**Kick-off: uncrewed ocean sailing drone**

A metocean survey company needs a small uncrewed sailing boat that gathers weather and ocean data for months without a ship. It fits out each boat for one client's campaign, so instruments change between voyages. We expect to build 8 a year.

**Carries**
- 15 kg of payload; 60 kg all-up.
- A weather station on the 1 inch, 14 TPI marine mount, a wave sensor, two M30 x 1.5 through-hull water sensors, and two downward-looking plug-in transducers of 38 mm diameter.
- Instruments run on 9 to 18 V with RS-485. One port stays spare.

**Size**
- At most 2.3 m long, 0.6 m wide with the sail amidships, and 1.8 m from its lowest point to the top of the rig. It travels in a van.

**At sea**
- Twelve months unattended, including four without useful sun. Instruments must never drain the steering supply, which is 12.8 V nominal.
- Sails from 3 m/s of wind and survives 30 m/s.
- Survives breaking water that strikes the rig at 3 m/s.
- Steers at up to 4 knots through the water; helm from hard over to hard over within 10 s.
- Rights itself from any capsize, and floats with full payload when flooded.
- Closed boat to IP67; -15 to 45 °C; salt water and full sun.

**Service**
- Charging, checks and new software on the quay without opening the boat, and with the helm dead while people work near it.
- Two lifting points.

**Our shop**
We are a small plastics and metal fabricator. We don't laminate fibre composites, and we don't melt lead.

The designer's answer:

**1. What the sea asks of the boat**

The hard cases are a year without hands, a capsize, and a breaking sea on the rig.

- Rig area: a wing 875 mm tall, with chords of 560 and 225 mm, has 0.343 m².
- Wind of 30 m/s, broadside: about 210 N, 375 mm above the wing's foot.
- Sea at 3 m/s: 0.343 m² × 4.6 kPa × 1.15 = 1.8 kN. It acts 0.41 m above the deck bearing, which gives 750 N m. This sizes the mast.
- Rudder at 4 knots: 0.0259 m² × 2.17 kPa × 1.2 = 67 N, about 32 mm behind the stock, or 2.2 N m. I design for 3 N m.

**2. A sail that trims itself**

A sheet winch would be a second motor that works in every wind shift for a year. Instead, a rigid wing swings freely until one of two sheets comes taut, 40° to either side, so the boat tacks when the rudder turns it.

Each sheet ends on doubled shock cord, stretched to 340 N against a tether. On a 95 mm arm that holds at most 32 N m. A broadside wind acts 277 mm behind the axis, so the wing then eases at 32 / 0.277 = 116 N at the latest, at about 22 m/s.

**3. Mast bearings in a well that is open to the sea**

The mast is 40 x 4 aluminium tube, with a section modulus of 3,710 mm³. At 240 MPa it yields at 890 N m, against 750.

Its bearings stand about 220 mm apart: an acetal collar at the deck and a heel bush in the hull. The sea puts 750 / 0.22 = 3.4 kN on the heel, and 3.4 + 1.8 = 5.2 kN on the collar. On the edge of a hole in the 3.5 mm deck that would be 5,200 / (54 × 3.5) = 28 MPa, too near ASA's 40 for a shock, so the collar bears in a 20 mm doubler bonded across the deck. Two frames tie the well to the hull.

A shaft seal at the deck would have to follow a journal with 0.3 mm of play. A closed well with three drains in its foot needs none. Its seals are static: a gasket under the doubler, and an O-ring at the well's top, which also lets the deck lift off. The steel pintle screws into a PVC plug, so it can be renewed and doesn't touch the aluminium.

**4. Ballast low in a hollow keel**

Steel bar replaces the lead we can't pour: 75 mm diameter, 335 mm long, 10.7 kg, centred 70 mm above the keel's foot. Laid on the hull's floor it would sit 436 mm higher, and cost 10.7 × 9.81 × 0.436 × sin 30° = 23 N m of righting moment at 30° of heel. The whole boat has an estimated 27.

Three M10 rods carry the bar up to floors in the hull. In a 3 g sideways slam, bar and resin (13.6 kg, 0.395 m down) give 158 N m. Root fillets widen the keel's stance to 68 mm, so each rod takes 158 / (3 × 0.034) = 1.55 kN. Disc springs start each rod at 2.3 kN and slow its loss as the plastics creep. What is left has to be worked out against a slam of the whole keel, whose shells add to this load.

**5. One deck, one seam**

A hatch over the 300 x 200 payload box would have to cut through the solar panel, which fills 260 mm of a deck top about 350 mm wide. So the whole deck is the lid. It has 53 M4 bolts outboard of a sponge gasket, and a 2.5 mm hard land sets the 4 mm sponge's squeeze. Opening it is slow, so an eight-pole socket on the deck's slope charges both packs and reaches both boards.

Hull and deck are formed ASA, 3.5 mm thick: it stands sunlight and needs no laminating. It weighs more than laminate would.

**6. Rudder drive that holds without current**

| Link | Gives | Needs |
|---|---|---|
| Worm gearmotor alone | 2 N m | 3 N m: too weak |
| With 20:60 gears at 90% | 5.4 N m | 3 N m |
| Speed, 7 rpm / 3 | 14°/s, 80° in 5.7 s | 10 s |
| 12 mm stock at the 15 N m peak | 68 MPa in shear, at a 5 mm cross hole | 316 steel: yields at about 118 MPa in shear |
| 4 mm cross pin at 15 N m | 1.25 kN a side, 99 MPa | 316 steel: the same 118 MPa |

The worm locks itself, so a set rudder draws nothing. Travel is ±40°, with a pin and slot as stops at 44°. The stock runs in three acetal bushes. Its two lip seals sit at the top of a trunk, above the waterline. The blade has 1.2 mm of end play, since the plastic keel draws the hinges about 0.8 mm closer at -15 °C.

**7. Two separate supplies**

The autopilot has 256 Wh of lithium iron phosphate at 12.8 V, and the payload 400 Wh of lithium-ion. Each has its own regulator and fuse. One 10 W panel section feeds the first pack and two feed the second.

Steering goes from position fix to position fix, with the electronics mostly asleep at an estimated 45 mW: 256 / 0.045 = 5,700 h, or over seven months. A magnet held on the deck works each supply's main switch. One switch for both would leave the logger without power whenever the helm is dead. So the autopilot's sits on the mid bulkhead and cuts the rudder drive too, and the payload's sits on the fore bulkhead. They are 540 mm apart, too far for one magnet to work both. The quay supply still wakes the autopilot's controller.

**8. Bought parts and cables**

Bought: gearmotor, packs, regulators, panels, sealed boxes, modems, antennas, instruments, blocks, eyes, cord, handle and connectors.

Keyed M12 connectors keep supply, motor, probe and data plugs apart. Transducer cables rise in a potted conduit to above the waterline. Each deck cable has a plug and a bight of slack, so the deck lifts before it is unplugged. The payload floors have spare tapped holes beside the box for each campaign's brackets.

**9. Making eight a year**

- Hull, deck, keel shells and wing skins: thermoformed ASA, trimmed on the router. Shapes need draft and even walls.
- Doublers, frames, ribs, bulkheads, floors and rudder halves: routed from sheet or plate.
- Wing and keel cores: routed rigid foam.
- Beams, rails, fillets and keel stem: sawn strip.
- Bearings, trunk, well, step and ballast: turned, with related seats cut in one chucking.
- Land, gaskets and steel plates: laser-cut flat. Battery straps: laser-cut and bent.
- Rudder gears: hobbed. Hinges and drive plate: milled. Stock: turned, drilled and ground. Mast: one bend.
- Buoyancy foam and keel resin: poured in place.

**10. Assembly**

1. Build the keel round ballast and rods, close its shells, stand it upright and pour its foot.
2. Bond it under the hull; fit floors, springs, nuts and root fillets.
3. Bond bulkheads, step, well and frames, with the land, the deck, its mast doubler and the well's top spigot laid on dry to hold the well. Pour the foam.
4. Hang the rudder between its hinges, bond the trunk on the stock's line, and fit drive and angle sensor.
5. Fit packs, boxes and cables.
6. Bond land and gasket to the hull's flange. Finish dressing the deck, plug it in and bolt it down.
7. Step the wing, lock it with two screws, and tie the sheets for equal swing.
8. Plug in the transducers from below.

For service, motor and pinion come out without the wheel. The wing lifts out once its two screws are removed and its sheets untied.

**11. Check against the brief**

- Size: met. 2.00 m long of 2.3, 0.52 m wide of 0.6, 1.63 m high of 1.8.
- All-up 60 kg with 15 kg of payload: **missed**. Structure and fittings 15.3, keel 9.1, ballast 10.7, wing 3.6, rudder 2.9 and electrics 11.5 make 53.1 kg with 1.8 kg of instruments, so 66.3 kg with the full payload. Formed shells are the price of not laminating. Question to the survey company: may the boat weigh more, or is a payload of 60 - (53.1 - 1.8) = 8.7 kg enough, less the weight of the wing's counterweight?
- Instruments, spare port and a steering supply of its own: met. All the mounts and the port are drawn, four lithium-ion cells give about 10 to 16.8 V within the 9 to 18, and the packs share no load.
- Four dark months: over seven for the steering by estimate; draw to be tested. The instruments must be rationed to 400 Wh / 2,900 h = 0.14 W on average.
- Twelve months at sea: to be tested.
- Sailing from 3 m/s: **missed** at 4° of heel to windward by this sum, and still to be tested. The wind gives 2.1 N × 0.277 m = 0.58 N m to swing the wing. Friction may take 0.2, and the wing's tail weight 0.39 at 4° of heel, together 0.59. The wing needs a counterweight ahead of the mast that balances it, so that only the friction is left; its mass and reach have to be worked out, and it costs some righting moment. The model below doesn't have it yet, and can't be released until it has.
- 30 m/s: the mast sees 210 × 0.41 = 86 N m, well inside its 890. Caught broadside, the boat won't stand up to it: 210 N × 0.59 m above the water is 124 N m, against an estimated 38 at 60° of heel. The keel's side force, lower down, adds to the 124. It lies down and must recover; to be tested.
- Sea at 3 m/s: not shown yet. Against steady flow the mast has a margin of only 1.19, and the short peak of the impact has to be worked out before release. Bonded joints are to be tested.
- Helm torque and 10 s: met, 5.4 N m and 5.7 s.
- Self-righting: positive at all angles by estimate, but without the wing's counterweight; the sum has to be repeated with it, then tested.
- Flooded: 39 litres of foam and the solids lift an estimated 74 kg against 66 and the wing's counterweight; if that uses up the 8 kg between them, the boat needs more foam. To be tested.
- IP67: to be tested on the closed boat. The packs rely on the deck's seal.
- -15 to 45 °C: the rudder's 1.2 mm of play covers the 0.8 mm of shrinkage; the keel springs' pull in the cold is still to be worked out, and the whole to be tested.
- Salt water and full sun: not shown yet. ASA stands the sunlight, but stainless screws meet aluminium in the spray, at the mast's partner and the weather mast's foot, and must be insulated from it.
- Quay service with a dead helm: met. With the autopilot's switch off, both packs charge and the quay supply wakes the autopilot's controller, while the payload's own switch keeps the logger running.
- Lifting points: bow eye and stern handle are fitted; the lift at full load is to be tested. The sheet eyes are not for lifting.
- No laminating or lead: met.

Trim stays open: a full payload in the forward box trims the bow down by an estimated 1.1°, so heavy items should go aft. The wing's counterweight will press the bow down further, so the trim has to be worked out with both aboard.

design.py (build123d, millimetres) builds the pieces and their assembly, and ends with product, the parts list, where each made piece names the folder of its shop programs. Its other words: bodies: what moves as one, the first standing still; joins: how the copies of a body hold; joints: a tree, each at 0 in the pose drawn; holds_by: the pair that keeps a setting, or hand, or load; couples: gears, screws, belts and cables; cables: drawn only; order: each copy with the way it comes from, and how far; show: about six seconds of the product at work; stands: false if it is held, hung or bolted down; slings: cloth or cord fast to two bodies; in_place: wound, tied or threaded where it sits; carries: the load of its use; yearly: how many are made in a year; spec: the ratings, loads, sizes and flows of such a product; drives: what moves each axis; tools: tool points with their payload. Part 1 of 4:

FILE: design.py
"""A 2 m uncrewed sailing boat for weather and ocean measurement, with a free wing and one driven rudder.

x runs from the stern to the bow, y to port, z up from the keel's foot. Shells and what is fitted to them are lofted
in this frame; the wing's pieces stand on the mast's axis at the wing's foot, and all others on their own axes.
"""

import functools
import math

from build123d import *


# ---------------------------------------------------------------- plan of the boat
LENGTH, HALF_BEAM = 2000, 260
QUARTER_X, QUARTER_R = 560, 1430  # the arc from the transom to the parallel body
SHOULDER_X, SHOULDER_R, ENTRY = 1220, 900, 20  # the arc from the parallel body to the straight bow lines, and their angle
STERN_CORNER_R, BOW_CORNER_R = 12, 34
FLANGE = 30

# ---------------------------------------------------------------- hull
BOTTOM, SHEER = 465, 655
HULL_WALL = 3.5
FLOOR = BOTTOM + HULL_WALL
RUN_X, RUN_SLOPE, RUN_EASE = 260, 0.58, 40  # the bottom rises aft of RUN_X
BILGE_SHARE, FLAT_SHARE, LEAST_FLARE = 0.87, 0.45, 4  # the turn of the bilge
STEM_X, STEM_RAKE, FOREFOOT_R, FOREFOOT_DROP = 1956, 4, 150, 8
TRANSOM_X, TRANSOM_RAKE = 30, 15
HULL_EDGE_R, HULL_FLANGE_R = 11, 5
BOW_EYE_Z, STEM_PLATE = 616, (14, 38, 3)  # the plate lies inside the stem

# ---------------------------------------------------------------- deck
SPONGE_T, SPONGE_SQUEEZE = 4, 0.65  # closed-cell EPDM sponge, and the share of its thickness that is left
GASKET_T, SQUEEZE = 2, 0.8  # EPDM of 40 Shore A; O-rings are squeezed alike
DECK_WALL = 3.5
LAND_T, LAND_W, SEAL_INSETS = 2.5, 15, (15.5, 24)  # the deck is bolted down hard on the land; the sponge lies inboard of it
DECK_SEAT = SHEER + LAND_T
DECK_TOP = 714
DECK_UNDER = DECK_TOP - DECK_WALL
TOP_INSET, TOP_AFT, TOP_FORE = 85, 96, 1810
FOOT_AFT, FOOT_FORE = 28, 1962
DECK_EDGE_R, DECK_FLANGE_R = 12, 12
BEAM, BEAM_X, CROWN_GAP = (12, 316, 20), (410, 550, 690, 815, 1055, 1200, 1345), 0.5  # beams and bulkheads carry the deck every 145 mm or less
BOLT_INSET, SIDE_BOLTS, TRANSOM_BOLTS, TRANSOM_BOLT_PITCH = 10, 24, 4, 52
PANEL_X, PANEL_L, PANEL_W, PANEL_T = 872, 336, 260, 2.5  # one of the three sections
RIBBONS, RIBBON_W, RIBBON_T = 6, 4, 0.4
PANEL_LEAD, PANEL_LEAD_D, PANEL_LEAD_L = (-130, -90), 14, 14
PANEL_MAT_T, LEAD_HOLE, LEAD_GROMMET_BORE, GROMMET_LIP = 1.5, 20, 13, 2
ANTENNA_X, ANTENNA_Y, ANTENNA_D, ANTENNA_H, STUD_L = 322, 52, 64, 16, 14
VENT_X, AFT_VENT_X, VENT_INSET, VENT_D, VENT_H = 1779, 140, 60, 19, 6
SERVICE_X, SERVICE_INSET, SERVICE_CAP, SERVICE_THREAD = 240, 66, (35, 12), 20
HANDLE_X, HANDLE, HANDLE_BOLTS, HANDLE_FOOT, HANDLE_GRIP, HANDLE_PLATE = 50, (156, 38, 34), (134, 20), (24, 5), (26, 9), (156, 36, 2)
FLANGE_RING, VENT_RING, SERVICE_RING, STATION_RING, WELL_RING = (36, 2.5), (13, 1.5), (24, 2.5), (17, 1.5), (52, 3)  # O-rings, bore and cord
FITTING_PITCH, FITTING_PLATE = 40, (62, 24, 3)  # of eyes and blocks, and the plate under each
BLOCK_X, BLOCK_Y, BLOCK_TURN, BLOCK_BASE, BLOCK_R, SHEAVE_R, SHEAVE_Z, KEEPER_D = 1410, 134, 13, 3, 16, 7, 8, 4
CORD_EYE_X, TETHER_EYE_X, EYE_INSET = 395, 1425, 60
EYE_BASE, EYE_R, EYE_WIRE, EYE_RISE, EYE_TIE = 2.5, 9.5, 5, 12, 10
SHEET_D, CORD_D, CORD_CLIP_X, KNOT, KNOT_R, KNOT_TAIL = 4, 7, 800, (1110, 170, 725), 10, (-24, 6, 26)  # CORD_D: 8 mm shock cord, stretched

# ---------------------------------------------------------------- weather mast
WEATHER_X, WEATHER_TOP = 163, 1099
STATION_D, STATION_H = 72, 125
POLE_D, POLE_BORE, POLE_PITCH, POLE_THREAD = 25.4, 15.9, 1.814, 20  # 1 inch, 14 threads per inch marine mount
POLE_FOOT_D, POLE_FOOT_T, POLE_FOOT_H, POLE_FOOT_PCD = 58, 5, 27, 45
POLE_SEAT = DECK_TOP + GASKET_T * SQUEEZE
POLE_L = WEATHER_TOP - STATION_H + POLE_THREAD - POLE_SEAT - POLE_FOOT_T
POLE_CABLE_HOLE = 20
DOUBLER, DOUBLER_HOLE = (116, 176, 6), 30  # under the deck

# ---------------------------------------------------------------- wing
WING_X, WING_FOOT, WING_SWING = 1700, 752, 40
WING_SPAN, FOOT_CHORD, TIP_CHORD, WING_AFT, WING_RATIO = 875, 560, 225, 485, 0.16
SKIN = 1.5
ROOT_RIB_T, TIP_RIB_T, CORE_CHORD = 8, 6, 0.9
WINDOWS, CORE_WEB, CORE_SPAR, CORE_TAIL, WINDOW_R, GROOVE_RUN_OUT = 7, 14, 34, 14, 11, 44  # the core is a frame of a nose, webs and a tail
EYE_PLATE = (26, 56, 5)  # on the root rib
SHEET_ARM = 95
TAB_Z, TAB_H, TAB_OUT, TAB_LAP, TAB_T = 265, 140, 28, 15, 2
MAST_D, MAST_WALL = 40, 4
MAST_HEEL, MAST_KNEE, MAST_BEND_R, MAST_RAKE, MAST_SPAR = -228, 10, 200, 22, 520
GLUE_LINE, SEAM = 0.1, 0.15  # SEAM: between two formed halves

# ---------------------------------------------------------------- mast bearings
COLLAR_D, COLLAR_H, COLLAR_FLATS, COLLAR_SPIGOT_D, COLLAR_SPIGOT_L, COLLAR_PCD = 80, 18, 76, 54, 34, 66
MAST_DOUBLER_L, MAST_DOUBLER_T, MAST_DOUBLER_LAND, COLLAR_PLAY = 120, 20, 3, 0.1
MAST_FRAME_T, MAST_FRAME_R, MAST_FRAME_HOLE, MAST_FRAME_HOLE_AT = 6, 4, 24, (64, 580)
JOURNAL_D, BEARING_PLAY = 48, 0.3
SLEEVE_L, GROOVE_D, GROOVE_W, GROOVE_Z = 52, 43, 7, 23
WELL_D, WELL_WALL, WELL_PLAY, WELL_END_GAP = 63, 4.7, 0.4, 2  # PVC pressure pipe to EN ISO 1452, PN 16
WELL_PIPE_BORE = WELL_D - 2 * WELL_WALL
WELL_BORE, WELL_BORE_L, WELL_LEAD = 57, 24, (1.2, 3)  # bored for the partner's O-ring
PARTNER_H, PARTNER_SOCKET, PARTNER_THREAD, PARTNER_SPIGOT, PARTNER_BORE, PARTNER_RING_Z = 21, 12, 18, 20, 46, -33
MAST_DOUBLER_Z = DECK_UNDER - MAST_DOUBLER_T
PARTNER_TOP = MAST_DOUBLER_Z - GASKET_T * SQUEEZE
STEP_D, STEP_SOCKET, STEP_BASE, STEP_CONE, STEP_SPIGOT_D, DRAIN_D, DRAIN_PCD = 72, 16, 6, (48, 6), 52, 6, 41
HEEL_SEAT_D, PAD_T, HEEL_BUSH_L, HEEL_MOUTH, PLUG_SHOULDER, PLUG_SPIGOT = 30, 6, 28, 3.5, 6, 80
SEAT_DRAIN_D, PAD_HOLE_D, PAD_HOLE_PCD, FLUTE_D, FLUTE_PCD = 22, 5, 17, 6, 19
PINTLE_D, PINTLE_TIP_D, PINTLE_TAPER, PINTLE_PLAY = 20, 8, 8, 0.1
PINTLE_SHANK, PINTLE_THREAD_D, PINTLE_THREAD_L, PINTLE_RELIEF, PLUG_THREAD_L = 56, 12, 16, (9.4, 4), 23
STEP_SEAT = STEP_BASE + PAD_T + HEEL_BUSH_L
STEP_H = STEP_SEAT + STEP_CONE[1] + STEP_SOCKET
WELL_FOOT = FLOOR + STEP_H - STEP_SOCKET
WELL_L = PARTNER_TOP - PARTNER_H - WELL_END_GAP - WELL_FOOT
PINTLE_L = WING_FOOT + MAST_HEEL - PLUG_SHOULDER - (FLOOR + STEP_BASE + PAD_T)
PRESS, LEAD_IN = 0.08, 0.5

# ---------------------------------------------------------------- keel
KEEL_AFT, KEEL_FORE, KEEL_SWEEP, KEEL_T = 338, 1022, 48, 32
KEEL_WALL = 3
KEEL_TAPER, KEEL_TAIL_T, KEEL_TAIL_R = 240, 18, 8.5
KEEL_NOSE_R, KEEL_FLANK_R, KEEL_FOOT_R = 9, 230, 8
BULB_Z, BULB_HALF_W, BULB_HALF_H = 70, 40, 57  # inside
BULB_AFT, BULB_FORE, BULB_TAIL, BULB_NOSE = 530, 925, 155, 130
BALLAST_D, BALLAST_AFT, BALLAST_NOSE, BALLAST_TIP_D = 75, 665, 75, 48
KEEL_ROD_X, KEEL_ROD_L, KEEL_ROD_IN = (710, 810, 910), 430, 20
DISC_SPRING, DISC_SPRINGS = (23, 10.2, 1.4), 2  # as fitted, at 2.3 kN; a slam of 3 g asks 1.6 kN of each rod
ROOT_FILLET, ROOT_FILLET_X = 18, (600, 1360)
KEEL_RIB_T, CORE_FOOT, CORE_NOTCH, CORE_T = 15, 128, (42, 20), KEEL_T - 2 * (KEEL_WALL + GLUE_LINE)
KEEL_STEM_BACK, KEEL_STEM_FOOT, KEEL_STEM_BEVEL = 30, 108, 24  # its back lies so far behind the leading edge; the bevel is an angle in the nose's round
FILL_X, FILL_D, AIR_X, AIR_D = 520, 14, 1450, 8  # in the rib, for potting the foot
BED_SHRINK = 0.3  # of the resin as it cures, in the bulb
BALLAST_END_ROOM = 1  # at each end of the ballast, where a coat of soft sealant lets the bed shrink along the steel in the cold
KEEL_POST_X, KEEL_POST_L, KEEL_POST_FOOT = KEEL_AFT + KEEL_TAIL_R, 40, KEEL_FOOT_R
CONDUIT_X, CONDUIT_D, CONDUIT_WALL, CONDUIT_FOOT, CONDUIT_TOP = 635, 16, 2, 140, 615
SOUNDER_X, ACOUSTIC_X, TRANSDUCER_D, TRANSDUCER_RECESS = 635, 570, 38, 3
CUP_D, CUP_H, CUP_TOP, CUP_PLAY, CUP_SCREW_Z, CUP_SCREW_TURN, CUP_SCREW_L = 50, 80, 4, 0.6, 8.5, 50, 8
CUP_NOTCH, CUP_SOCKET_HOLE, PULL_GROOVE_W = (16, 13), 12.2, 5.4
KEY_D, KEY_L, KEY_Z, KEYWAY = 3, 8, 20, (3.4, 2.5)
WET_LEAD_D, WET_LEAD_Y, WET_LEAD_BEND = 4, 2.6, 14

# ---------------------------------------------------------------- rudder
RUDDER_X, RUDDER_TRAVEL, RUDDER_STOP = 320, 40, 44
BLADE_FOOT, BLADE_H, BLADE_AFT, BLADE_NOSE_R, BLADE_TAIL_T, BLADE_CUT = 128, 312, 83, 11, 4, (60, 115)
STOCK_D, STOCK_FOOT, STOCK_TOP, CROSS_HOLE_EASE = 12, 104, FLOOR + 177.5, 0.6
TANG_D, TANG_L, TANG_Z = 5, 50, (250, 325, 400)
HINGE_W, HINGE_H, HINGE_L, HINGE_BOLT_X, HINGE_CORNER_R, HINGE_PLAY = 30, 20, 62, (34, 52), 4.5, 0.3  # bedding compound fills the play
BUSH_D, BUSH_L, BUSH_FLANGE_D, BUSH_FLANGE_T = 16, 20, 20, 2
END_PLAY = 0.6  # at each end of the blade, since the plastic keel draws the hinges together in the cold
HINGE_Z = (BLADE_FOOT - END_PLAY - BUSH_FLANGE_T - HINGE_H / 2, BLADE_FOOT + BLADE_H + END_PLAY + BUSH_FLANGE_T + HINGE_H / 2)
TRUNK_D, TRUNK_H, TRUNK_FLANGE_D, TRUNK_FLANGE_T, TRUNK_SPIGOT_D, TRUNK_BORE = 48, 130, 64, 8, 24, 14
PILOT_D, PILOT_H, TRUNK_PCD, TRUNK_THREAD, TRUNK_FLOAT = 28, 6, 38, 16, 1.5  # the trunk finds its place on the stock while its glue cures
SEAL_D, SEAL_W = 22, 7  # DIN 3760, 12 x 22 x 7
SEAL_FLOOR = TRUNK_H + PILOT_H - 2 * SEAL_W - BUSH_FLANGE_T - 0.5

# ---------------------------------------------------------------- rudder drive
MODULE, WHEEL_TEETH, PINION_TEETH, BACKLASH = 1.25, 60, 20, 0.1
CENTRES = MODULE * (WHEEL_TEETH + PINION_TEETH) / 2
PLATE_Z, PLATE_T, PLATE_AFT, PLATE_FORE, PLATE_HALF_W = FLOOR + TRUNK_H, 10, 50, 82, 58
PILOT_SEAT, SEAL_KEEPER_D = PILOT_H + 0.3, 18
CLEAT, CLEAT_SCREW_Y = (20, 100, 20), 40
COUNTERBORE_D, COUNTERBORE_H = 8, 4.5
WHEEL_Z, WHEEL_W, WHEEL_HUB_D, WHEEL_H, CROSS_PIN_Z, CROSS_PIN_D = PLATE_Z + 13, 10, 24, 28, 19, 4
PINION_Z, PINION_HUB_D, PINION_HUB_L, PINION_W, SET_SCREW_Z = PLATE_Z + 3, 20, 9, 12, 4.5
STOP_R, STOP_PIN_D, STOP_PIN_L, STOP_SLOT_W = 30, 6, 20, 7
WHEEL_HOLE_D, WHEEL_HOLE_PCD = 16, 46
MOTOR_SHAFT_D, MOTOR_FLAT, MOTOR_BOSS_D, MOTOR_BOSS_H, GEARBOX_H = 8, 3, 29, 2, 34
GEARBOX, MOTOR_HOLES = (48, 68), [(x, y) for x in (-18, 18) for y in (28, -28)]  # all four clear of the wheel, so that motor and pinion drop out together
MOTOR_END = -100
POST_Y, POST_L, SHIM_T, SHIMS = 48, 40, 0.5, 2  # more or fewer shims set the sensor 1.0 to 1.5 from its magnet, with the rudder pushed up against its upper bush
MAGNET_D, MAGNET_T = 6, 2.5  # magnetised across

# ---------------------------------------------------------------- inside the hull
BULKHEAD_T, AFT_BULKHEAD_X, MID_BULKHEAD_X, FORE_BULKHEAD_X = 4, 264, 940, 1480  # their aft faces
CLEAT_X = AFT_BULKHEAD_X + BULKHEAD_T + CLEAT[0] / 2
GROMMET_HOLE, GROMMET_BORE = 30, 24
RUN_Z, RUN_Y, LOW_RUN_Z = 680, 68, 590  # where the cables run
AFT_GROMMET, MID_GROMMETS = (0, RUN_Z), ((RUN_Y, RUN_Z), (-RUN_Y, RUN_Z), (0, LOW_RUN_Z))
FLOOR_T, FLOOR_H, FLOOR_THREAD, BACKING = 25, 25, 20, (24, 36, 4)
PAYLOAD_FLOOR_T, LASHING_Y, LASHING_THREAD = 20, 115, 14
BOW_FOAM_FORE, FOAM_TOP, LIMBER_D = 1900, 644, 10
SIDE_FOAM = ((268, 140), (410, 140), (410, 90), (685, 90), (685, 158), (940, 158))  # its inboard face, from above
BAY_FOAM = ((944, 175), (1360, 175), (1480, 140))
PACK, PACK_Y, PACK_SOCKET, PACK_SOCKET_H = (150, 120, 100), 85, (45, 40), 10
CRADLE, CRADLE_POCKET, CRADLE_LEDGE = (230, 132, 10), 4, 12
STRAP_T, STRAP_W, STRAP_R, STRAP_GAP, STRAP_FOOT = 2, 40, 2, 2, 112
STRAP_SCREW_X = KEEL_ROD_X[2] - KEEL_ROD_X[1]
CRADLE_Z = FLOOR + FLOOR_H
PACK_Z = CRADLE_Z + CRADLE[2] - CRADLE_POCKET
STRAP_H = PACK[2] - CRADLE_POCKET + SPONGE_T * SPONGE_SQUEEZE
RAIL, RAIL_SCREW_Y = (20, 150, FLOOR_H), 64
BOX_Z, BOX_WALL, BOX_EAR, BOX_EAR_T, BOX_BOSS_H, LID_H, LID_SEAL = FLOOR + FLOOR_H, 3, 20, 4, 8, 8, 1.6
SOCKET_D, SOCKET_PITCH, SOCKET_TAIL, SOCKET_FLANGE, SOCKET_OUT, BOX_PLUG_END = 12, 1.5, 9, 3, 13, 36  # M12 circular connectors
PILOT_BOX_X, PILOT_BOX, PILOT_PORT_Z = 510, (170, 150, 72), 46
PILOT_PORTS = {"angle": (-1, 42), "leak": (-1, 14), "antenna": (-1, -14), "motor": (-1, -42), "power": (1, 42), "fore leak": (1, -30), "pilot service": (1, 18)}  # wall (aft or fore), y
PAYLOAD_BOX_X, PAYLOAD_BOX, PAYLOAD_PORT_Z = 1210, (300, 200, 142), 80
PAYLOAD_PORTS = {"service": (-1, -72), "weather": (-1, -48), "power": (-1, -24), "sounder": (-1, 0), "acoustic": (-1, 24), "antenna": (-1, 48),
                 "conductivity": (1, -46), "oxygen": (1, 46), "spare": (1, 72)}
PORT_KINDS = {"antenna": "Coax", "power": "Power", "motor": "Motor", "leak": "Probe", "fore leak": "Probe", "pilot service": "Shore"}  # each kind has a key of its own
REGULATOR_AT, FUSE_AT, SWITCH_AT, FITTING_EAR = (130, 672), (75, 625), (0, 678), 3
REGULATOR, FUSE_HOLDER, SWITCH = (56, 40, 24), (44, 22, 20), (70, 40, 26)
JUNCTION, JUNCTION_AT = (50, 34, 20), (78, 678)  # on the aft bulkhead's fore face
WATER_SENSOR_X, WATER_SENSOR_Y, WATER_SENSOR_D, WATER_SENSOR_TOP = 1440, 46, 30, 42
LEAK_PROBE, LEAK_PROBES_AT = (26, 16, 10), ((366, 60), (1440, 0))  # beside the rudder's trunk, and between the water sensors
MODEM, PILOT_MODEM_AT, PAYLOAD_MODEM_AT = (70, 30, 16), (0, -52), (-70, 78)
WAVE_SENSOR, WAVE_SENSOR_AT = (80, 80, 45), (85, 0)
MODULE_EAR, MODULE_EAR_T = 10, 2
PLUG_D, COAX_PLUG_D, PLUG_L, PLUG_OUT, BIGHT_W = 14, 9, 44, 50, 48  # each cable from the deck has a plug and a bight of slack
PANEL_BIGHT, ANTENNA_BIGHT, WEATHER_BIGHT = (100, 655), (100, 668), (-100, 656)  # how far out, and at what height

# ---------------------------------------------------------------- boards
BOARD_T, BOARD_HOLE, BOARD_HOLE_INSET, BOARD_CORNER_R = 1.6, 3.2, 5, 3
PILOT_BOARD, PILOT_BOARD_AT = (116, 88), (0, 12)
PILOT_PLUGS = {"angle": (-47, 22), "leak": (-47, 3), "motor": (-47, -24), "power": (47, 22), "modem": (18, -34), "fore leak": (50, 4), "pilot service": (33, 37)}
LOGGER_BOARD, LOGGER_BOARD_AT = (140, 130), (-55, -12)
LOGGER_PLUGS = {"weather": (-58, -40), "power": (-58, -14), "sounder": (-58, 14), "acoustic": (-58, 40),
                "conductivity": (58, -40), "wave": (58, -14), "oxygen": (58, 14), "spare": (58, 40), "modem": (20, 55), "service": (-24, -55)}
ANGLE_BOARD, ANGLE_PADS = (24, 2 * (POST_Y + BOARD_HOLE_INSET + 1)), (0, -31)
ANGLE_BOARD_Z = PLATE_Z + PLATE_T + SHIMS * SHIM_T + POST_L + BOARD_T
POTTING, POTTING_FACE, POTTING_BACK = (29, 80), 2.15, 7  # how far it stands over the board's two sides; the sensor is 1.75 high
BOARD_Z = BOX_Z + BOX_WALL + BOX_BOSS_H

CLEAR = {3: 3.4, 4: 4.5, 5: 5.5, 8: 8.5, 10: 11, 12: 12.5, 20: 20.5}  # clearance holes
ON_Z = (Align.CENTER, Align.CENTER, Align.MIN)
UNDER_Z = (Align.CENTER, Align.CENTER, Align.MAX)
SIDES = (1, -1)  # port, starboard


def sind(angle):
    return math.sin(math.radians(angle))


def cosd(angle):
    return math.cos(math.radians(angle))


def tand(angle):
    return math.tan(math.radians(angle))


def on_circle(diameter, count, start=0):
    return [(diameter / 2 * cosd(start + 360 * k / count), diameter / 2 * sind(start + 360 * k / count)) for k in range(count)]


def seat(origin, normal, along=None):
    """The place of a part whose z axis stands along normal."""
    return Plane(origin, x_dir=along, z_dir=normal).location


def revolved(outside, inside=()):
    """A body about z between two lines of (radius, z), both listed from the bottom up."""
    inside = inside or [(0, outside[0][1]), (0, outside[-1][1])]
    with BuildPart() as body:
        with BuildSketch(Plane.XZ):
            Polygon(*outside, *reversed(inside), align=None)
        revolve(axis=Axis.Z)
    return body.part


def ring(outside_d, inside_d, height):
    with BuildPart() as body:
        with BuildSketch():
            Circle(outside_d / 2)
            Circle(inside_d / 2, mode=Mode.SUBTRACT)
        extrude(amount=height)
    return body.part


def bore(places, diameter, depth):
    """Holes that go down the z axis of each place, in the part that is being built."""
    with Locations(*places):
        Cylinder(diameter / 2, depth, align=UNDER_Z, mode=Mode.SUBTRACT)


# ================================================================ lines of the boat
def half_breadth(x, inset=0):
    """Half the boat's width at x, on a line that runs inset inside the flange's edge."""
    if x < QUARTER_X:
        return HALF_BEAM - QUARTER_R + math.sqrt((QUARTER_R - inset) ** 2 - (QUARTER_X - x) ** 2)
    run, radius = max(x - SHOULDER_X, 0), SHOULDER_R - inset
    if run < radius * sind(ENTRY):
        return HALF_BEAM - SHOULDER_R + math.sqrt(radius ** 2 - run ** 2)
    return HALF_BEAM - SHOULDER_R + radius * cosd(ENTRY) - (run - radius * sind(ENTRY)) * tand(ENTRY)


def side_line(inset, aft, fore):
    knee = SHOULDER_X + (SHOULDER_R - inset) * sind(ENTRY)
    a, b, c, d, e = [(x, half_breadth(x, inset)) for x in (aft, QUARTER_X, SHOULDER_X, knee, fore)]
    with BuildLine() as side:
        RadiusArc(a, b, QUARTER_R - inset)
        Line(b, c)
        RadiusArc(c, d, SHOULDER_R - inset)
        Line(d, e)
    return side.wire()


def plan(inset=0, aft=0, fore=LENGTH, corners=(STERN_CORNER_R, BOW_CORNER_R)):
    """The boat's outline from above."""
    with BuildSketch() as outline:
        with BuildLine():
            add(side_line(inset, aft, fore))
            mirror(about=Plane.XZ)
            for x in (aft, fore):
                Line((x, half_breadth(x, inset)), (x, -half_breadth(x, inset)))
        make_face()
        for end, radius in zip((0, -1), corners):
            fillet(outline.vertices().group_by(Axis.X)[end], radius)
    face = outline.face()
    return face if face.normal_at().Z > 0 else -face


def girth(surface, axis, station, grow, steps=16):
    """The section of surface(station, t) across axis, moved out by a wall of even thickness grow."""
    spots = []
    for t in (k / steps for k in range(steps + 1)):
        along = surface(station + 0.01, t) - surface(station - 0.01, t)
        across = surface(station, t + 1e-4) - surface(station, t - 1e-4)
        normal = across.cross(along).normalized()
        flat = normal - axis.direction * normal.dot(axis.direction)
        spots.append(surface(station, t) + flat * (grow / flat.length ** 2))
    return Edge.make_spline(spots, parameters=list(range(steps + 1)))


def closed(*edges):
    """A closed outline: the curves, with a straight line across each gap between them."""
    gaps = [(a @ 1, b @ 0) for a, b in zip(edges, (*edges[1:], edges[0]))]
    return Wire([*edges, *(Edge.make_line(a, b) for a, b in gaps if (a - b).length > 1e-4)])


def both_sides(curve):
    return closed(curve, curve.mirror(Plane.XZ).reversed())


def stations(first, last, count):
    return [first + (last - first) * k / (count - 1) for k in range(count)]


def hull_frame(x):
    """(y, z) of the edge of the flat bottom, the corner that the bilge rounds, and the sheer, inside the hull."""
    sheer = half_breadth(x, FLANGE + HULL_WALL)
    low = FLOOR + RUN_SLOPE * (math.hypot(max(RUN_X - x, 0), RUN_EASE) - RUN_EASE)
    corner = BILGE_SHARE * sheer - LEAST_FLARE
    return (FLAT_SHARE * corner, low), (corner, low), (sheer, SHEER)


def hull_surface(x, t):
    t = 0.54 * t * (1 + t)
    flat, corner, sheer = (Vector(x, y, z) for y, z in hull_frame(x))
    return flat * (1 - t) ** 2 + corner * (2 * t * (1 - t)) + sheer * t ** 2


def stem_place(z, inset):
    """A place on the stem at height z, inset behind its outer face, looking forward."""
    knee_z = BOTTOM - FOREFOOT_DROP + FOREFOOT_R * (1 - sind(STEM_RAKE))
    x = STEM_X - FOREFOOT_R * (1 - cosd(STEM_RAKE)) + (z - knee_z) * tand(STEM_RAKE)
    return seat((x, 0, z), (cosd(STEM_RAKE), 0, -sind(STEM_RAKE)), (0, 1, 0)) * Pos(0, 0, -inset)


@functools.cache
def hull_body(inset):
    """The hull as one solid: its outside, or with inset = HULL_WALL the room in it."""
    top = SHEER + (1 if inset else -1)
    radius = FOREFOOT_R - inset
    centre_x, centre_z = STEM_X - FOREFOOT_R, BOTTOM - FOREFOOT_DROP + FOREFOOT_R
    knee = (centre_x + radius * cosd(STEM_RAKE), centre_z - radius * sind(STEM_RAKE))
    heel = (centre_x, centre_z - radius)
    transom = [(TRANSOM_X + inset / cosd(TRANSOM_RAKE) + (SHEER - z) * tand(TRANSOM_RAKE), z) for z in (heel[1], top)]
    with BuildPart() as body:
        for run in (stations(TRANSOM_X - 10, RUN_X, 13), stations(RUN_X, STEM_X + 12, 44)):
            add(Solid.make_loft([both_sides(girth(hull_surface, Axis.X, x, HULL_WALL - inset)) for x in run]))
        with BuildSketch(Plane.XZ):
            with BuildLine():
                Polyline(heel, *transom, (knee[0] + (top - knee[1]) * tand(STEM_RAKE), top), knee)
                RadiusArc(knee, heel, radius)
            make_face()
        extrude(amount=HALF_BEAM, both=True, mode=Mode.INTERSECT)
        ends = [f for f in body.faces() if f.geom_type != GeomType.BSPLINE and not RUN_X < f.center().X < centre_x]
        fillet([e for f in ends for e in f.edges() if e.geom_type == GeomType.BSPLINE and e.center().Z < top - 1], HULL_EDGE_R - inset)
    return body.part


def on_slope(z, inset, at_foot, at_top):
    """Where a slope of the deck lies in plan at height z, inset under its outer face."""
    foot = DECK_SEAT + DECK_WALL
    slope = (at_top - at_foot) / (DECK_TOP - foot)
    return at_foot + slope * (z - foot) + math.copysign(inset * math.hypot(1, slope), slope)


@functools.cache
def deck_body(inset):
    """The raised part of the deck as one solid: its outside, or with inset = DECK_WALL the room under it."""
    with BuildPart() as body:
        loft([Pos(0, 0, z) * plan(*(on_slope(z, inset, *ends) for ends in ((FLANGE, TOP_INSET), (FOOT_AFT, TOP_AFT), (FOOT_FORE, TOP_FORE))), ())
              for z in (DECK_SEAT + DECK_WALL - 2 - inset, DECK_TOP - inset)], ruled=True)
        low = body.faces().sort_by(Axis.Z)[0].edges()
        fillet([e for e in body.edges() if e not in low and (e.center().Z > DECK_TOP - inset - 1 or not TOP_AFT < e.center().X < TOP_FORE)], DECK_EDGE_R - inset)
    return body.part


def flange_bolts():
    side = side_line(BOLT_INSET, BOLT_INSET, LENGTH - 80)
    port = [side @ (k / (SIDE_BOLTS - 1)) for k in range(SIDE_BOLTS)]
    transom = [(BOLT_INSET, (k - (TRANSOM_BOLTS - 1) / 2) * TRANSOM_BOLT_PITCH) for k in range(TRANSOM_BOLTS)]
    return [*((p.X, s * p.Y) for s in SIDES for p in port), *transom, (LENGTH - BOLT_INSET, 0)]


def deck_hit(body, point, direction):
    return min(body.find_intersection_points(Axis(point, direction)), key=lambda hit: (hit[0] - Vector(point)).length)


@functools.cache
def slope_place(x, side, inset=EYE_INSET):
    """A place on the deck's sloped edge, its x axis level and pointing forward."""
    point, normal = deck_hit(deck_body(0), (x, side * half_breadth(x, inset), DECK_TOP + 1), (0, 0, -1))
    return seat(point, normal, Vector(0, 0, -side).cross(normal))


@functools.cache
def handle_place():
    """On the deck's aft slope, its x axis across the boat."""
    return seat(*deck_hit(deck_body(0), (HANDLE_X, 0, DECK_TOP), (0, 0, -1)), (0, 1, 0))


def vent_places():
    return [Pos(VENT_X, 0, DECK_TOP), slope_place(AFT_VENT_X, 1, VENT_INSET)]


def service_place():
    return slope_place(SERVICE_X, 1, SERVICE_INSET)


def eye_places():
    return [slope_place(x, side) for x in (CORD_EYE_X, TETHER_EYE_X) for side in SIDES]


def block_places():
    return [Location((BLOCK_X, side * BLOCK_Y, DECK_TOP + GLUE_LINE), (0, 0, -side * BLOCK_TURN)) for side in SIDES]


def panel_places():
    return [Location((PANEL_X + k * PANEL_L, 0, DECK_TOP + PANEL_MAT_T), (0, 0, 180 if k < 0 else 0)) for k in (-1, 0, 1)]


def pair(place, pitch):
    return [place * Pos(s * pitch / 2, 0, 0) for s in SIDES]


def handle_bolts():
    return [(a * HANDLE_BOLTS[0] / 2, b * HANDLE_BOLTS[1] / 2) for a in SIDES for b in SIDES]


def deck_slope_holes():
    """(place, diameter) of each hole in the deck's slopes."""
    bolts = [*(p for place in eye_places() for p in pair(place, FITTING_PITCH)), *(handle_place() * Pos(spot) for spot in handle_bolts())]
    return [*((p, CLEAR[5]) for p in bolts), (vent_places()[1], CLEAR[12]), (service_place(), CLEAR[SERVICE_THREAD])]


def deck_top_holes():
    """(x, y, diameter) of each upright hole in the deck's top."""
    leads = [(place * Pos(*PANEL_LEAD)).position for place in panel_places()]
    blocks = [p.position for place in block_places() for p in pair(place, FITTING_PITCH)]
    return [(WING_X, 0, COLLAR_SPIGOT_D + 0.5), (WEATHER_X, 0, POLE_CABLE_HOLE), (VENT_X, 0, CLEAR[12]),
            *((ANTENNA_X, s * ANTENNA_Y, CLEAR[12]) for s in SIDES),
            *((p.X, p.Y, LEAD_HOLE) for p in leads),
            *((p.X, p.Y, CLEAR[5]) for p in blocks),
            *((WEATHER_X + x, y, CLEAR[5]) for x, y in on_circle(POLE_FOOT_PCD, 3)),
            *((WING_X + x, y, CLEAR[5]) for x, y in on_circle(COLLAR_PCD, 4))]


def hull_bottom_holes():
    """(x, y, diameter) of each hole in the hull's flat bottom."""
    return [(RUDDER_X, 0, TRUNK_SPIGOT_D + TRUNK_FLOAT), (CONDUIT_X, 0, CONDUIT_D + 0.5), *((x, 0, CLEAR[10]) for x in KEEL_ROD_X),
            *((WATER_SENSOR_X, s * WATER_SENSOR_Y, WATER_SENSOR_D + 0.5) for s in SIDES), (WING_X, 0, STEP_SPIGOT_D + 2 * GLUE_LINE)]


# ================================================================ hull and deck
def flanged(body, z, thickness, radius):
    """A body that is blended into a flange of the boat's outline, which reaches from z on by thickness."""
    rim = (Pos(0, 0, z) * plan()).outer_wire()
    with BuildPart() as whole:
        extrude(Pos(0, 0, z) * plan(), thickness)
        add(body)
    with BuildPart() as blended:
        for keep in (Keep.TOP, Keep.BOTTOM):
            with BuildPart() as end:
                add(whole.part)
                split(bisect_by=Plane.YZ.offset(LENGTH / 2), keep=keep)
                level = end.edges().filter_by(Plane.XY).filter_by_position(Axis.Z, z - 0.1, z + 0.1)
                fillet([e for e in level if rim.distance_to(e @ 0.5) > FLANGE / 2 and abs(e.center().X - LENGTH / 2) > 1], radius)
    return blended.part


def hull_room():
    return flanged(hull_body(HULL_WALL), SHEER, HULL_WALL, HULL_FLANGE_R + HULL_WALL)


def deck_room():
    return flanged(deck_body(DECK_WALL), DECK_SEAT, -DECK_WALL, DECK_FLANGE_R + DECK_WALL)


def make_hull():
    with BuildPart() as hull:
        add(flanged(hull_body(0), SHEER - HULL_WALL, HULL_WALL, HULL_FLANGE_R))
        add(hull_room(), mode=Mode.SUBTRACT)
        bore([(x, y, SHEER) for x, y in flange_bolts()], CLEAR[4], HULL_WALL)
        for x, y, diameter in hull_bottom_holes():
            bore([(x, y, FLOOR + 1)], diameter, HULL_WALL + 2)
        bore([stem_place(BOW_EYE_Z, -1)], CLEAR[8], HULL_WALL + 2)
    return hull.part


def make_deck():
    """The whole deck is the lid of the hull."""
    with BuildPart() as deck:
        add(flanged(deck_body(0), DECK_SEAT + DECK_WALL, -DECK_WALL, DECK_FLANGE_R))
        add(deck_room(), mode=Mode.SUBTRACT)
        bore([(x, y, DECK_SEAT + DECK_WALL) for x, y in flange_bolts()], CLEAR[4], DECK_WALL)
        for x, y, diameter in deck_top_holes():
            bore([(x, y, DECK_TOP + 1)], diameter, DECK_WALL + 2)
        for place, diameter in deck_slope_holes():
            bore([place * Pos(0, 0, 1)], diameter, DECK_WALL + 2)
    return deck.part


def flange_line(inset):
    """The outline that runs inset inside the flange's edge."""
    return plan(inset, inset, LENGTH - inset, [max(radius - inset, 4) for radius in (STERN_CORNER_R, BOW_CORNER_R)])


def make_deck_land():
    """Bonded on the hull's flange: the deck's bolts clamp it, and its thickness sets the gasket's squeeze."""
    with BuildPart() as land:
        with BuildSketch():
            add(plan())
            add(flange_line(LAND_W), mode=Mode.SUBTRACT)
            with Locations(*flange_bolts()):
                Circle(CLEAR[4] / 2, mode=Mode.SUBTRACT)
        extrude(amount=LAND_T)
    return land.part


def make_deck_gasket():
    with BuildPart() as gasket:
        with BuildSketch():
            add(flange_line(SEAL_INSETS[0]))
            add(flange_line(SEAL_INSETS[1]), mode=Mode.SUBTRACT)
        extrude(amount=SPONGE_T)
    return gasket.part


def make_panel_mat():
    """An elastic bed, so that panel and deck can each grow with the heat."""
    with BuildPart() as mat:
        with BuildSketch():
            Rectangle(PANEL_L - 1, PANEL_W)
            with Locations(PANEL_LEAD):
                Circle(LEAD_HOLE / 2 + GROMMET_LIP + 0.5, mode=Mode.SUBTRACT)
        extrude(amount=PANEL_MAT_T)
    return mat.part


def holed_plate(size, holes, diameter):
    with BuildPart() as plate:
        with BuildSketch():
            RectangleRounded(*size[:2], 4)
            with Locations(*holes):
                Circle(diameter / 2, mode=Mode.SUBTRACT)
        extrude(amount=size[2])
    return plate.part


def make_fitting_plate():
    """Spreads the pull on an eye or a block under the deck."""
    return holed_plate(FITTING_PLATE, pair(Pos(), FITTING_PITCH), CLEAR[5])


def make_handle_plate():
    return holed_plate(HANDLE_PLATE, handle_bolts(), CLEAR[5])


def make_stem_plate():
    return holed_plate(STEM_PLATE, [(0, 0)], CLEAR[8])


def make_deck_beam():
    with BuildPart() as beam:
        with BuildSketch(Plane.YZ):
            Trapezoid(BEAM[1], BEAM[2], 45, rotation=180, align=(Align.CENTER, Align.MIN))
        extrude(amount=BEAM[0] / 2, both=True)
    return beam.part


def mast_doubler_flank():
    """The doubler's port edge in a section square to the bow line, from its top down: (how far outboard of the mast's axis, height)."""
    out = lambda z: half_breadth(WING_X, on_slope(MAST_DOUBLER_Z + z, DECK_WALL + GLUE_LINE, FLANGE, TOP_INSET)) * cosd(ENTRY)
    with BuildLine(mode=Mode.PRIVATE) as flank:
        FilletPolyline((0, MAST_DOUBLER_T), *((out(z), z) for z in (MAST_DOUBLER_T, MAST_DOUBLER_LAND)), radius=DECK_EDGE_R - DECK_WALL)
    return Wire(flank.wire().order_edges()[1:])


def mast_doubler_section():
    return Plane((0, 0, 0), x_dir=(sind(ENTRY), cosd(ENTRY), 0), z_dir=(cosd(ENTRY), -sind(ENTRY), 0))


def make_mast_doubler():
    """Doubler and beam in one, bonded to the deck's top and to both slopes: the collar's spigot bears in it, and stays clear of the deck's own hole."""
    flank = mast_doubler_flank()
    top, edge = flank @ 0, flank @ 1
    with BuildPart() as doubler:
        with BuildSketch(mast_doubler_section()):
            with BuildLine():
                add(flank)
                Polyline(edge, (edge.X, 0), (-HALF_BEAM, 0), (-HALF_BEAM, top.Y), top)
            make_face()
        extrude(amount=HALF_BEAM, both=True)
        add(mirror(doubler.part, about=Plane.XZ, mode=Mode.PRIVATE), mode=Mode.INTERSECT)
        Box(MAST_DOUBLER_L, 2 * HALF_BEAM, 2 * MAST_DOUBLER_T + 2, mode=Mode.INTERSECT)
        bore([(0, 0, MAST_DOUBLER_T)], COLLAR_SPIGOT_D + COLLAR_PLAY, MAST_DOUBLER_T)
        chamfer([e for e in doubler.edges().filter_by(GeomType.CIRCLE).group_by(Axis.Z)[-1] if e.is_closed], LEAD_IN)
        bore([(x, y, MAST_DOUBLER_T) for x, y in on_circle(COLLAR_PCD, 4)], CLEAR[5], MAST_DOUBLER_T)
    return doubler.part


def frame_outline(x, crown):
    """The room inside the hull at x, as (y, z); crown carries it on from the sheer toward the centre line."""
    flat, corner, sheer = [(y - 0.3, z) for y, z in hull_frame(x)]
    with BuildSketch() as outline:
        with BuildLine():
            Line((0, FLOOR), flat)
            Bezier(flat, corner, sheer)
            Polyline(sheer, *crown, (0, crown[-1][1]))
            mirror(about=Plane.YZ)
        make_face()
    return outline.sketch


def under_deck(x):
    return [(half_breadth(x, FLANGE + HULL_WALL) - 0.3, DECK_SEAT), (half_breadth(x, TOP_INSET + 4), DECK_UNDER - CROWN_GAP)]


def bulkhead(x, grommets=(), bolts=(), limbers=()):
    narrow = min(x, x + BULKHEAD_T, key=half_breadth)
    with BuildPart() as plate:
        with BuildSketch(Plane.YZ.offset(x)):
            add(frame_outline(narrow, under_deck(narrow)))
            for places, diameter in ((grommets, GROMMET_HOLE), (bolts, CLEAR[4]), (limbers, LIMBER_D)):
                with Locations(*places):
                    Circle(diameter / 2, mode=Mode.SUBTRACT)
        extrude(amount=BULKHEAD_T, dir=(1, 0, 0))
    return plate.part


def junction_place():
    return seat((AFT_BULKHEAD_X + BULKHEAD_T, *JUNCTION_AT), (1, 0, 0), (0, 1, 0))


def junction_bolts():
    return pair(junction_place(), JUNCTION[0] + 14)


def make_aft_bulkhead():
    return bulkhead(AFT_BULKHEAD_X, [AFT_GROMMET], [(p.position.Y, p.position.Z) for p in junction_bolts()])


def fitting_places():
    """Two regulators, two fuse holders and the autopilot's main switch, on the mid bulkhead's aft face: (place, size)."""
    spots = [*(((s * y, z), size) for (y, z), size in ((REGULATOR_AT, REGULATOR), (FUSE_AT, FUSE_HOLDER)) for s in SIDES), (SWITCH_AT, SWITCH)]
    return [(seat((MID_BULKHEAD_X, y, z), (-1, 0, 0), (0, 1, 0)), size) for (y, z), size in spots]


def fitting_bolts():
    return [p for place, size in fitting_places() for p in pair(place, size[0] + 14)]


def make_mid_bulkhead():
    return bulkhead(MID_BULKHEAD_X, MID_GROMMETS, [(p.position.Y, p.position.Z) for p in fitting_bolts()])


def payload_switch_place():
    """On the fore bulkhead's aft face, too far from the autopilot's switch for one magnet to work both."""
    return seat((FORE_BULKHEAD_X, *SWITCH_AT), (-1, 0, 0), (0, 1, 0))


def payload_switch_bolts():
    return pair(payload_switch_place(), SWITCH[0] + 14)


LIMBER_AT = (0, FOAM_TOP + LIMBER_D / 2)


def make_fore_bulkhead():
    """Its limber hole leads what leaks in over the bow's foam to the fore leak probe."""
    return bulkhead(FORE_BULKHEAD_X, bolts=[(p.position.Y, p.position.Z) for p in payload_switch_bolts()], limbers=[LIMBER_AT])


def make_mast_frame():
    """One on each side, bonded between the well and the hull: they tie the wing's two bearings to the hull's section.
    Each stands on beside the partner to the doubler, so that the deck can't rack. The bow's foam runs through the hole."""
    step, well, partner = STEP_D / 2 + GLUE_LINE, WELL_D / 2 + GLUE_LINE, COLLAR_D / 2 + WELL_END_GAP
    knee, ledge, top = FLOOR + STEP_H + 1, WELL_FOOT + WELL_L - WELL_END_GAP, MAST_DOUBLER_Z - CROWN_GAP
    narrow = WING_X + MAST_FRAME_T / 2
    with BuildPart() as frame:
        with BuildSketch(Plane.YZ) as outline:
            Polygon((HALF_BEAM, BOTTOM), (HALF_BEAM, top), (partner, top), (partner, ledge), (well, ledge), (well, knee + 2 * (step - well)), (step, knee), (step, BOTTOM), align=None)
            fillet(outline.vertices().sort_by_distance((partner, ledge))[0], MAST_FRAME_R)
            add(frame_outline(narrow, under_deck(narrow)), mode=Mode.INTERSECT)
            with Locations(MAST_FRAME_HOLE_AT):
                Circle(MAST_FRAME_HOLE / 2, mode=Mode.SUBTRACT)
        extrude(amount=MAST_FRAME_T / 2, both=True)
    return frame.part


def mast_frame_places():
    return [Location((WING_X, 0, 0), (0, 0, turn)) for turn in (0, 180)]


def floor_frame(x, thickness):
    """A frame across the hull's bottom, shaped to the section at x."""
    with BuildPart() as floor:
        with BuildSketch(Plane.YZ):
            with Locations((0, -FLOOR)):
                add(frame_outline(x, [(1, SHEER + 1)]))
            Rectangle(2 * (PACK_Y + CRADLE[1] / 2), FLOOR_H, align=(Align.CENTER, Align.MIN), mode=Mode.INTERSECT)
        extrude(amount=thickness / 2, both=True)
    return floor.part


def make_keel_floor():
    """Spreads a keel rod's pull over the hull's bottom, and carries the battery cradles."""
    with BuildPart() as floor:
        add(floor_frame(KEEL_ROD_X[1], FLOOR_T))
        bore([(0, 0, FLOOR_H)], CLEAR[10], FLOOR_H)
        bore([(0, s * PACK_Y, FLOOR_H) for s in SIDES], 5, FLOOR_THREAD)
    return floor.part


def payload_floor_x(end):
    return PAYLOAD_BOX_X + end * (PAYLOAD_BOX[0] + BOX_EAR) / 2


def payload_floor_taps():
    """(y, depth): for the box, and for the brackets of what is carried on each side of it."""
    return [(s * y, depth) for y, depth in ((RAIL_SCREW_Y, FLOOR_THREAD), (LASHING_Y, LASHING_THREAD)) for s in SIDES]


def payload_floor(end):
    with BuildPart() as floor:
        add(floor_frame(payload_floor_x(end) + PAYLOAD_FLOOR_T / 2, PAYLOAD_FLOOR_T))
        for y, depth in payload_floor_taps():
            bore([(0, y, FLOOR_H)], 5, depth)
    return floor.part


def make_payload_floor_aft():
    return payload_floor(-1)


def make_payload_floor_fore():
    return payload_floor(1)


def make_backing_plate():
    return holed_plate(BACKING, [(0, 0)], CLEAR[10])


def poured_foam(outline):
    """Buoyancy foam, poured in the hull against waxed shutters that stand on outline."""
    with BuildPart() as foam:
        with BuildSketch(Plane.XY.offset(BOTTOM)):
            Polygon(*outline, align=None)
        extrude(amount=FOAM_TOP - BOTTOM, dir=(0, 0, 1))
        add(hull_body(HULL_WALL), mode=Mode.INTERSECT)
    return foam.part


def across(aft, fore):
    return [(aft, -HALF_BEAM), (fore, -HALF_BEAM), (fore, HALF_BEAM), (aft, HALF_BEAM)]

def make_bow_foam():
    """Poured round the step, the well and its frames."""
    with BuildPart() as frames:
        with BuildSketch(Plane.YZ.offset(WING_X)):
            Rectangle(2 * HALF_BEAM, DECK_TOP, align=(Align.CENTER, Align.MIN))
            with Locations(*((s * MAST_FRAME_HOLE_AT[0], MAST_FRAME_HOLE_AT[1]) for s in SIDES)):
                Circle(MAST_FRAME_HOLE / 2 - GLUE_LINE, mode=Mode.SUBTRACT)
        extrude(amount=MAST_FRAME_T / 2 + GLUE_LINE, both=True)
    with BuildPart() as foam:
        add(poured_foam(across(FORE_BULKHEAD_X + BULKHEAD_T, BOW_FOAM_FORE)))
        add(frames.part, mode=Mode.SUBTRACT)
        bore([(WING_X, 0, DECK_TOP)], WELL_D + 2 * GLUE_LINE, DECK_TOP)
        bore([(WING_X, 0, FLOOR + STEP_H + GLUE_LINE)], STEP_D + 2 * GLUE_LINE, 2 * STEP_H)
    return foam.part


def make_stern_foam():
    return poured_foam(across(0, AFT_BULKHEAD_X))


def make_side_foam(side, face=SIDE_FOAM):
    return poured_foam([(x, side * y) for x, y in (*face, (face[-1][0], HALF_BEAM), (face[0][0], HALF_BEAM))[::side]])


# ================================================================ keel
def keel_half_thickness(x, inset=0):
    """Of the fin's tapered tail."""
    rise = (KEEL_T - KEEL_TAIL_T) / 2
    radius = (KEEL_TAPER ** 2 + rise ** 2) / (2 * rise)
    return KEEL_T / 2 - radius + math.sqrt((radius - inset) ** 2 - (KEEL_AFT + KEEL_TAPER - x) ** 2)


KEEL_NOSE_L = KEEL_NOSE_R + math.sqrt((KEEL_FLANK_R - KEEL_NOSE_R) ** 2 - (KEEL_FLANK_R - KEEL_T / 2) ** 2)
LEADING_EDGE = Plane((KEEL_FORE, 0, 0), x_dir=(cosd(KEEL_SWEEP), 0, -sind(KEEL_SWEEP)), z_dir=(sind(KEEL_SWEEP), 0, cosd(KEEL_SWEEP)))


@functools.cache
def fin_body(inset, top):
    half, aft, full = KEEL_T / 2 - inset, KEEL_AFT + inset, KEEL_AFT + KEEL_TAPER
    tip = math.sqrt((KEEL_FLANK_R - inset) ** 2 - (KEEL_FLANK_R - KEEL_T / 2) ** 2) - KEEL_NOSE_L
    with BuildPart() as fin:
        with BuildSketch(Plane.XY.offset(inset)) as tail:
            with BuildLine():
                Line((aft, 0), (aft, keel_half_thickness(aft, inset)))
                ThreePointArc(*((x, keel_half_thickness(x, inset)) for x in (aft, (aft + full) / 2, full)))
                Polyline((full, half), (LENGTH, half), (LENGTH, 0))
                mirror(about=Plane.XZ)
            make_face()
            fillet([v for v in tail.vertices().group_by(Axis.X)[0] if abs(v.Y) > 1], KEEL_TAIL_R - inset)
        extrude(amount=top - inset, dir=(0, 0, 1))
        with BuildSketch(LEADING_EDGE) as nose:
            with BuildLine():
                Polyline((-LENGTH, 0), (-LENGTH, half), (-KEEL_NOSE_L, half))
                RadiusArc((-KEEL_NOSE_L, half), (tip, 0), KEEL_FLANK_R - inset)
                mirror(about=Plane.XZ)
            make_face()
            fillet(nose.vertices().sort_by(Axis.X)[-1], KEEL_NOSE_R - inset)
        extrude(amount=LENGTH, both=True, mode=Mode.INTERSECT)
        fillet(fin.faces().filter_by(Plane.XY).sort_by(Axis.Z)[0].edges(), KEEL_FOOT_R - inset)
    return fin.part


def bulb_surface(x, t):
    nose, tail = max(x - BULB_FORE, 0) / BULB_NOSE, max(BULB_AFT - x, 0) / BULB_TAIL
    wide, high = BULB_HALF_W * (1 - nose ** 2 - tail ** 2), BULB_HALF_H * (1 - 0.6 * nose ** 2 - 0.1 * tail ** 2)
    return Vector(x, wide * sind(180 * t), BULB_Z - high * cosd(180 * t))


@functools.cache
def bulb_body(grow):
    """The port half of the keel's thickened foot; its ends run out inside the fin."""
    with BuildPart() as bulb:
        for run in (stations(BULB_AFT - 0.95 * BULB_TAIL, BULB_AFT, 8), (BULB_AFT, BULB_FORE), stations(BULB_FORE, BULB_FORE + 0.92 * BULB_NOSE, 8)):
            ribs = [girth(bulb_surface, Axis.X, x, grow, 24) for x in run]
            add(Solid.make_loft([closed(rib, Edge.make_line(rib @ 1 - (0, 2, 0), rib @ 0 - (0, 2, 0))) for rib in ribs]))
    return bulb.part


def keel_body(inset, top):
    """The fin with its port bulb as one solid: its outside, or with inset = KEEL_WALL the room in it."""
    with BuildPart() as keel:
        add(fin_body(inset, top))
        add(bulb_body(KEEL_WALL - inset))
    return keel.part


def hinge_bolts():
    return [(RUDDER_X + x, z) for z in HINGE_Z for x in HINGE_BOLT_X]


@functools.cache
def make_keel_shell_port():
    with BuildPart() as shell:
        add(keel_body(0, BOTTOM - GLUE_LINE))
        add(keel_body(KEEL_WALL, BOTTOM + 1), mode=Mode.SUBTRACT)
        split(bisect_by=Plane.XZ.offset(-SEAM / 2), keep=Keep.BOTTOM)
        bore([seat((x, KEEL_T, z), (0, 1, 0)) for x, z in hinge_bolts()], CLEAR[5], KEEL_T)
        bore([(x, 0, BULB_Z / 2) for x in (SOUNDER_X, ACOUSTIC_X)], CUP_D + 2 * GLUE_LINE, BULB_Z)
    return shell.part


def make_keel_shell_starboard():
    with BuildPart() as shell:
        add(mirror(make_keel_shell_port(), about=Plane.XZ, mode=Mode.PRIVATE))
    return shell.part


def keel_rib_holes():
    """(x, diameter)"""
    return [(FILL_X, FILL_D), (CONDUIT_X, CONDUIT_D + 2 * GLUE_LINE), *((x, CLEAR[10]) for x in KEEL_ROD_X), (AIR_X, AIR_D)]


def make_keel_rib():
    """Closes the keel's root, and is bonded under the hull, which then covers its holes for resin and air."""
    with BuildPart() as rib:
        add(fin_body(KEEL_WALL + GLUE_LINE, BOTTOM - KEEL_RIB_T))
        root = rib.faces().sort_by(Axis.Z)[-1]
        extrude(root, KEEL_RIB_T, mode=Mode.REPLACE)
        split(bisect_by=Plane.YZ.offset(KEEL_POST_X + KEEL_POST_L))
        for x, diameter in keel_rib_holes():
            bore([(x, 0, BOTTOM)], diameter, KEEL_RIB_T)
    return rib.part


def keel_stem_section():
    """Its corners lie a glue line inside the shells: at its back, where the flanks meet the nose's round, and in that round."""
    inset = KEEL_WALL + GLUE_LINE
    flank = lambda x: (x, math.sqrt((KEEL_FLANK_R - inset) ** 2 - (x + KEEL_NOSE_L) ** 2) - KEEL_FLANK_R + KEEL_T / 2)
    nose = lambda angle: ((KEEL_NOSE_R - inset) * cosd(angle) - KEEL_NOSE_R, (KEEL_NOSE_R - inset) * sind(angle))
    port = [nose(KEEL_STEM_BEVEL), nose(math.degrees(math.acos((KEEL_NOSE_L - KEEL_NOSE_R) / (KEEL_FLANK_R - KEEL_NOSE_R)))), flank(-KEEL_STEM_BACK)]
    return [*port, *((x, -y) for x, y in reversed(port))]


KEEL_STEM_ENDS = [z / cosd(KEEL_SWEEP) for z in (KEEL_STEM_FOOT, BOTTOM - KEEL_RIB_T)]


def make_keel_stem():
    """Fills the nose behind the seam, from the rib down into the resin. Both shells close on it, bedded in adhesive over a lap of 27."""
    with BuildPart() as stem:
        with BuildSketch():
            Polygon(*keel_stem_section(), align=None)
        extrude(amount=KEEL_STEM_ENDS[1], dir=(0, 0, 1))
        for end, keep in zip(KEEL_STEM_ENDS, (Keep.TOP, Keep.BOTTOM)):
            split(bisect_by=Plane((0, 0, end), z_dir=(-sind(KEEL_SWEEP), 0, cosd(KEEL_SWEEP))), keep=keep)
    return stem.part


KEEL_POST_T = [2 * (keel_half_thickness(x, KEEL_WALL) - GLUE_LINE) for x in (KEEL_POST_X, KEEL_POST_X + KEEL_POST_L)]
KEEL_POST_LEAN = math.degrees(math.atan2(KEEL_POST_T[1] - KEEL_POST_T[0], 2 * KEEL_POST_L))
KEEL_POST = Location((KEEL_POST_X + 0.6, -KEEL_POST_T[0] / 2, 0), (0, 0, -KEEL_POST_LEAN))
KEEL_POST_OUTLINE = [(0, 0), (KEEL_POST_L - 1.5, 0), (KEEL_POST_L - 1.5, KEEL_POST_T[0] + (KEEL_POST_L - 1.5) * tand(2 * KEEL_POST_LEAN)), (0, KEEL_POST_T[0])]


def keel_post_holes():
    return [KEEL_POST.inverse() * seat((x, KEEL_T / 2, z), (0, 1, 0)) for x, z in hinge_bolts()]


def make_keel_post():
    """Fills the keel's trailing edge, where the hinges are bolted through; it lies on its starboard face."""
    with BuildPart() as post:
        with BuildSketch(Plane.XY.offset(KEEL_POST_FOOT)):
            Polygon(*KEEL_POST_OUTLINE, align=None)
        extrude(amount=BOTTOM - KEEL_POST_FOOT, dir=(0, 0, 1))
        bore(keel_post_holes(), CLEAR[5], KEEL_T)
    return post.part


def keel_channels():
    """(x, width) of the channels in the keel's core."""
    return [(CONDUIT_X, CONDUIT_D + 1), *((x, CLEAR[10]) for x in KEEL_ROD_X)]


def make_keel_core():
    half, top, aft = CORE_T / 2, BOTTOM - KEEL_RIB_T, KEEL_AFT + KEEL_TAPER
    fore = [(KEEL_FORE - KEEL_NOSE_L / cosd(KEEL_SWEEP) + z * tand(KEEL_SWEEP), z) for z in (CORE_FOOT, top)]
    with BuildPart() as core:
        with BuildSketch(Plane.XZ):
            Polygon((aft, top), (aft, CORE_FOOT), *fore, align=None)
            with Locations(*((x, top) for x in KEEL_ROD_X)):
                RectangleRounded(CORE_NOTCH[0], 2 * CORE_NOTCH[1], 6, mode=Mode.SUBTRACT)
        extrude(amount=half, both=True)
        for x, width in keel_channels():
            with Locations((x, -width / 2, 0)):
                Box(width, KEEL_T, BOTTOM, align=(Align.CENTER, Align.MIN, Align.MIN), mode=Mode.SUBTRACT)
    return core.part


BALLAST_L = BULB_FORE + BALLAST_NOSE - BALLAST_AFT
BALLAST_OUTSIDE = [(BALLAST_D / 2, 0), (BALLAST_D / 2, BALLAST_L - BALLAST_NOSE), (BALLAST_TIP_D / 2, BALLAST_L)]
BALLAST_ROOM = [(r + GLUE_LINE, z + end * BALLAST_END_ROOM) for (r, z), end in zip(BALLAST_OUTSIDE, (-1, 0, 1))]


def ballast_taps():
    """The ballast's own z runs forward, and its x up."""
    return [seat((BALLAST_D / 2, 0, x - BALLAST_AFT), (1, 0, 0)) for x in KEEL_ROD_X]
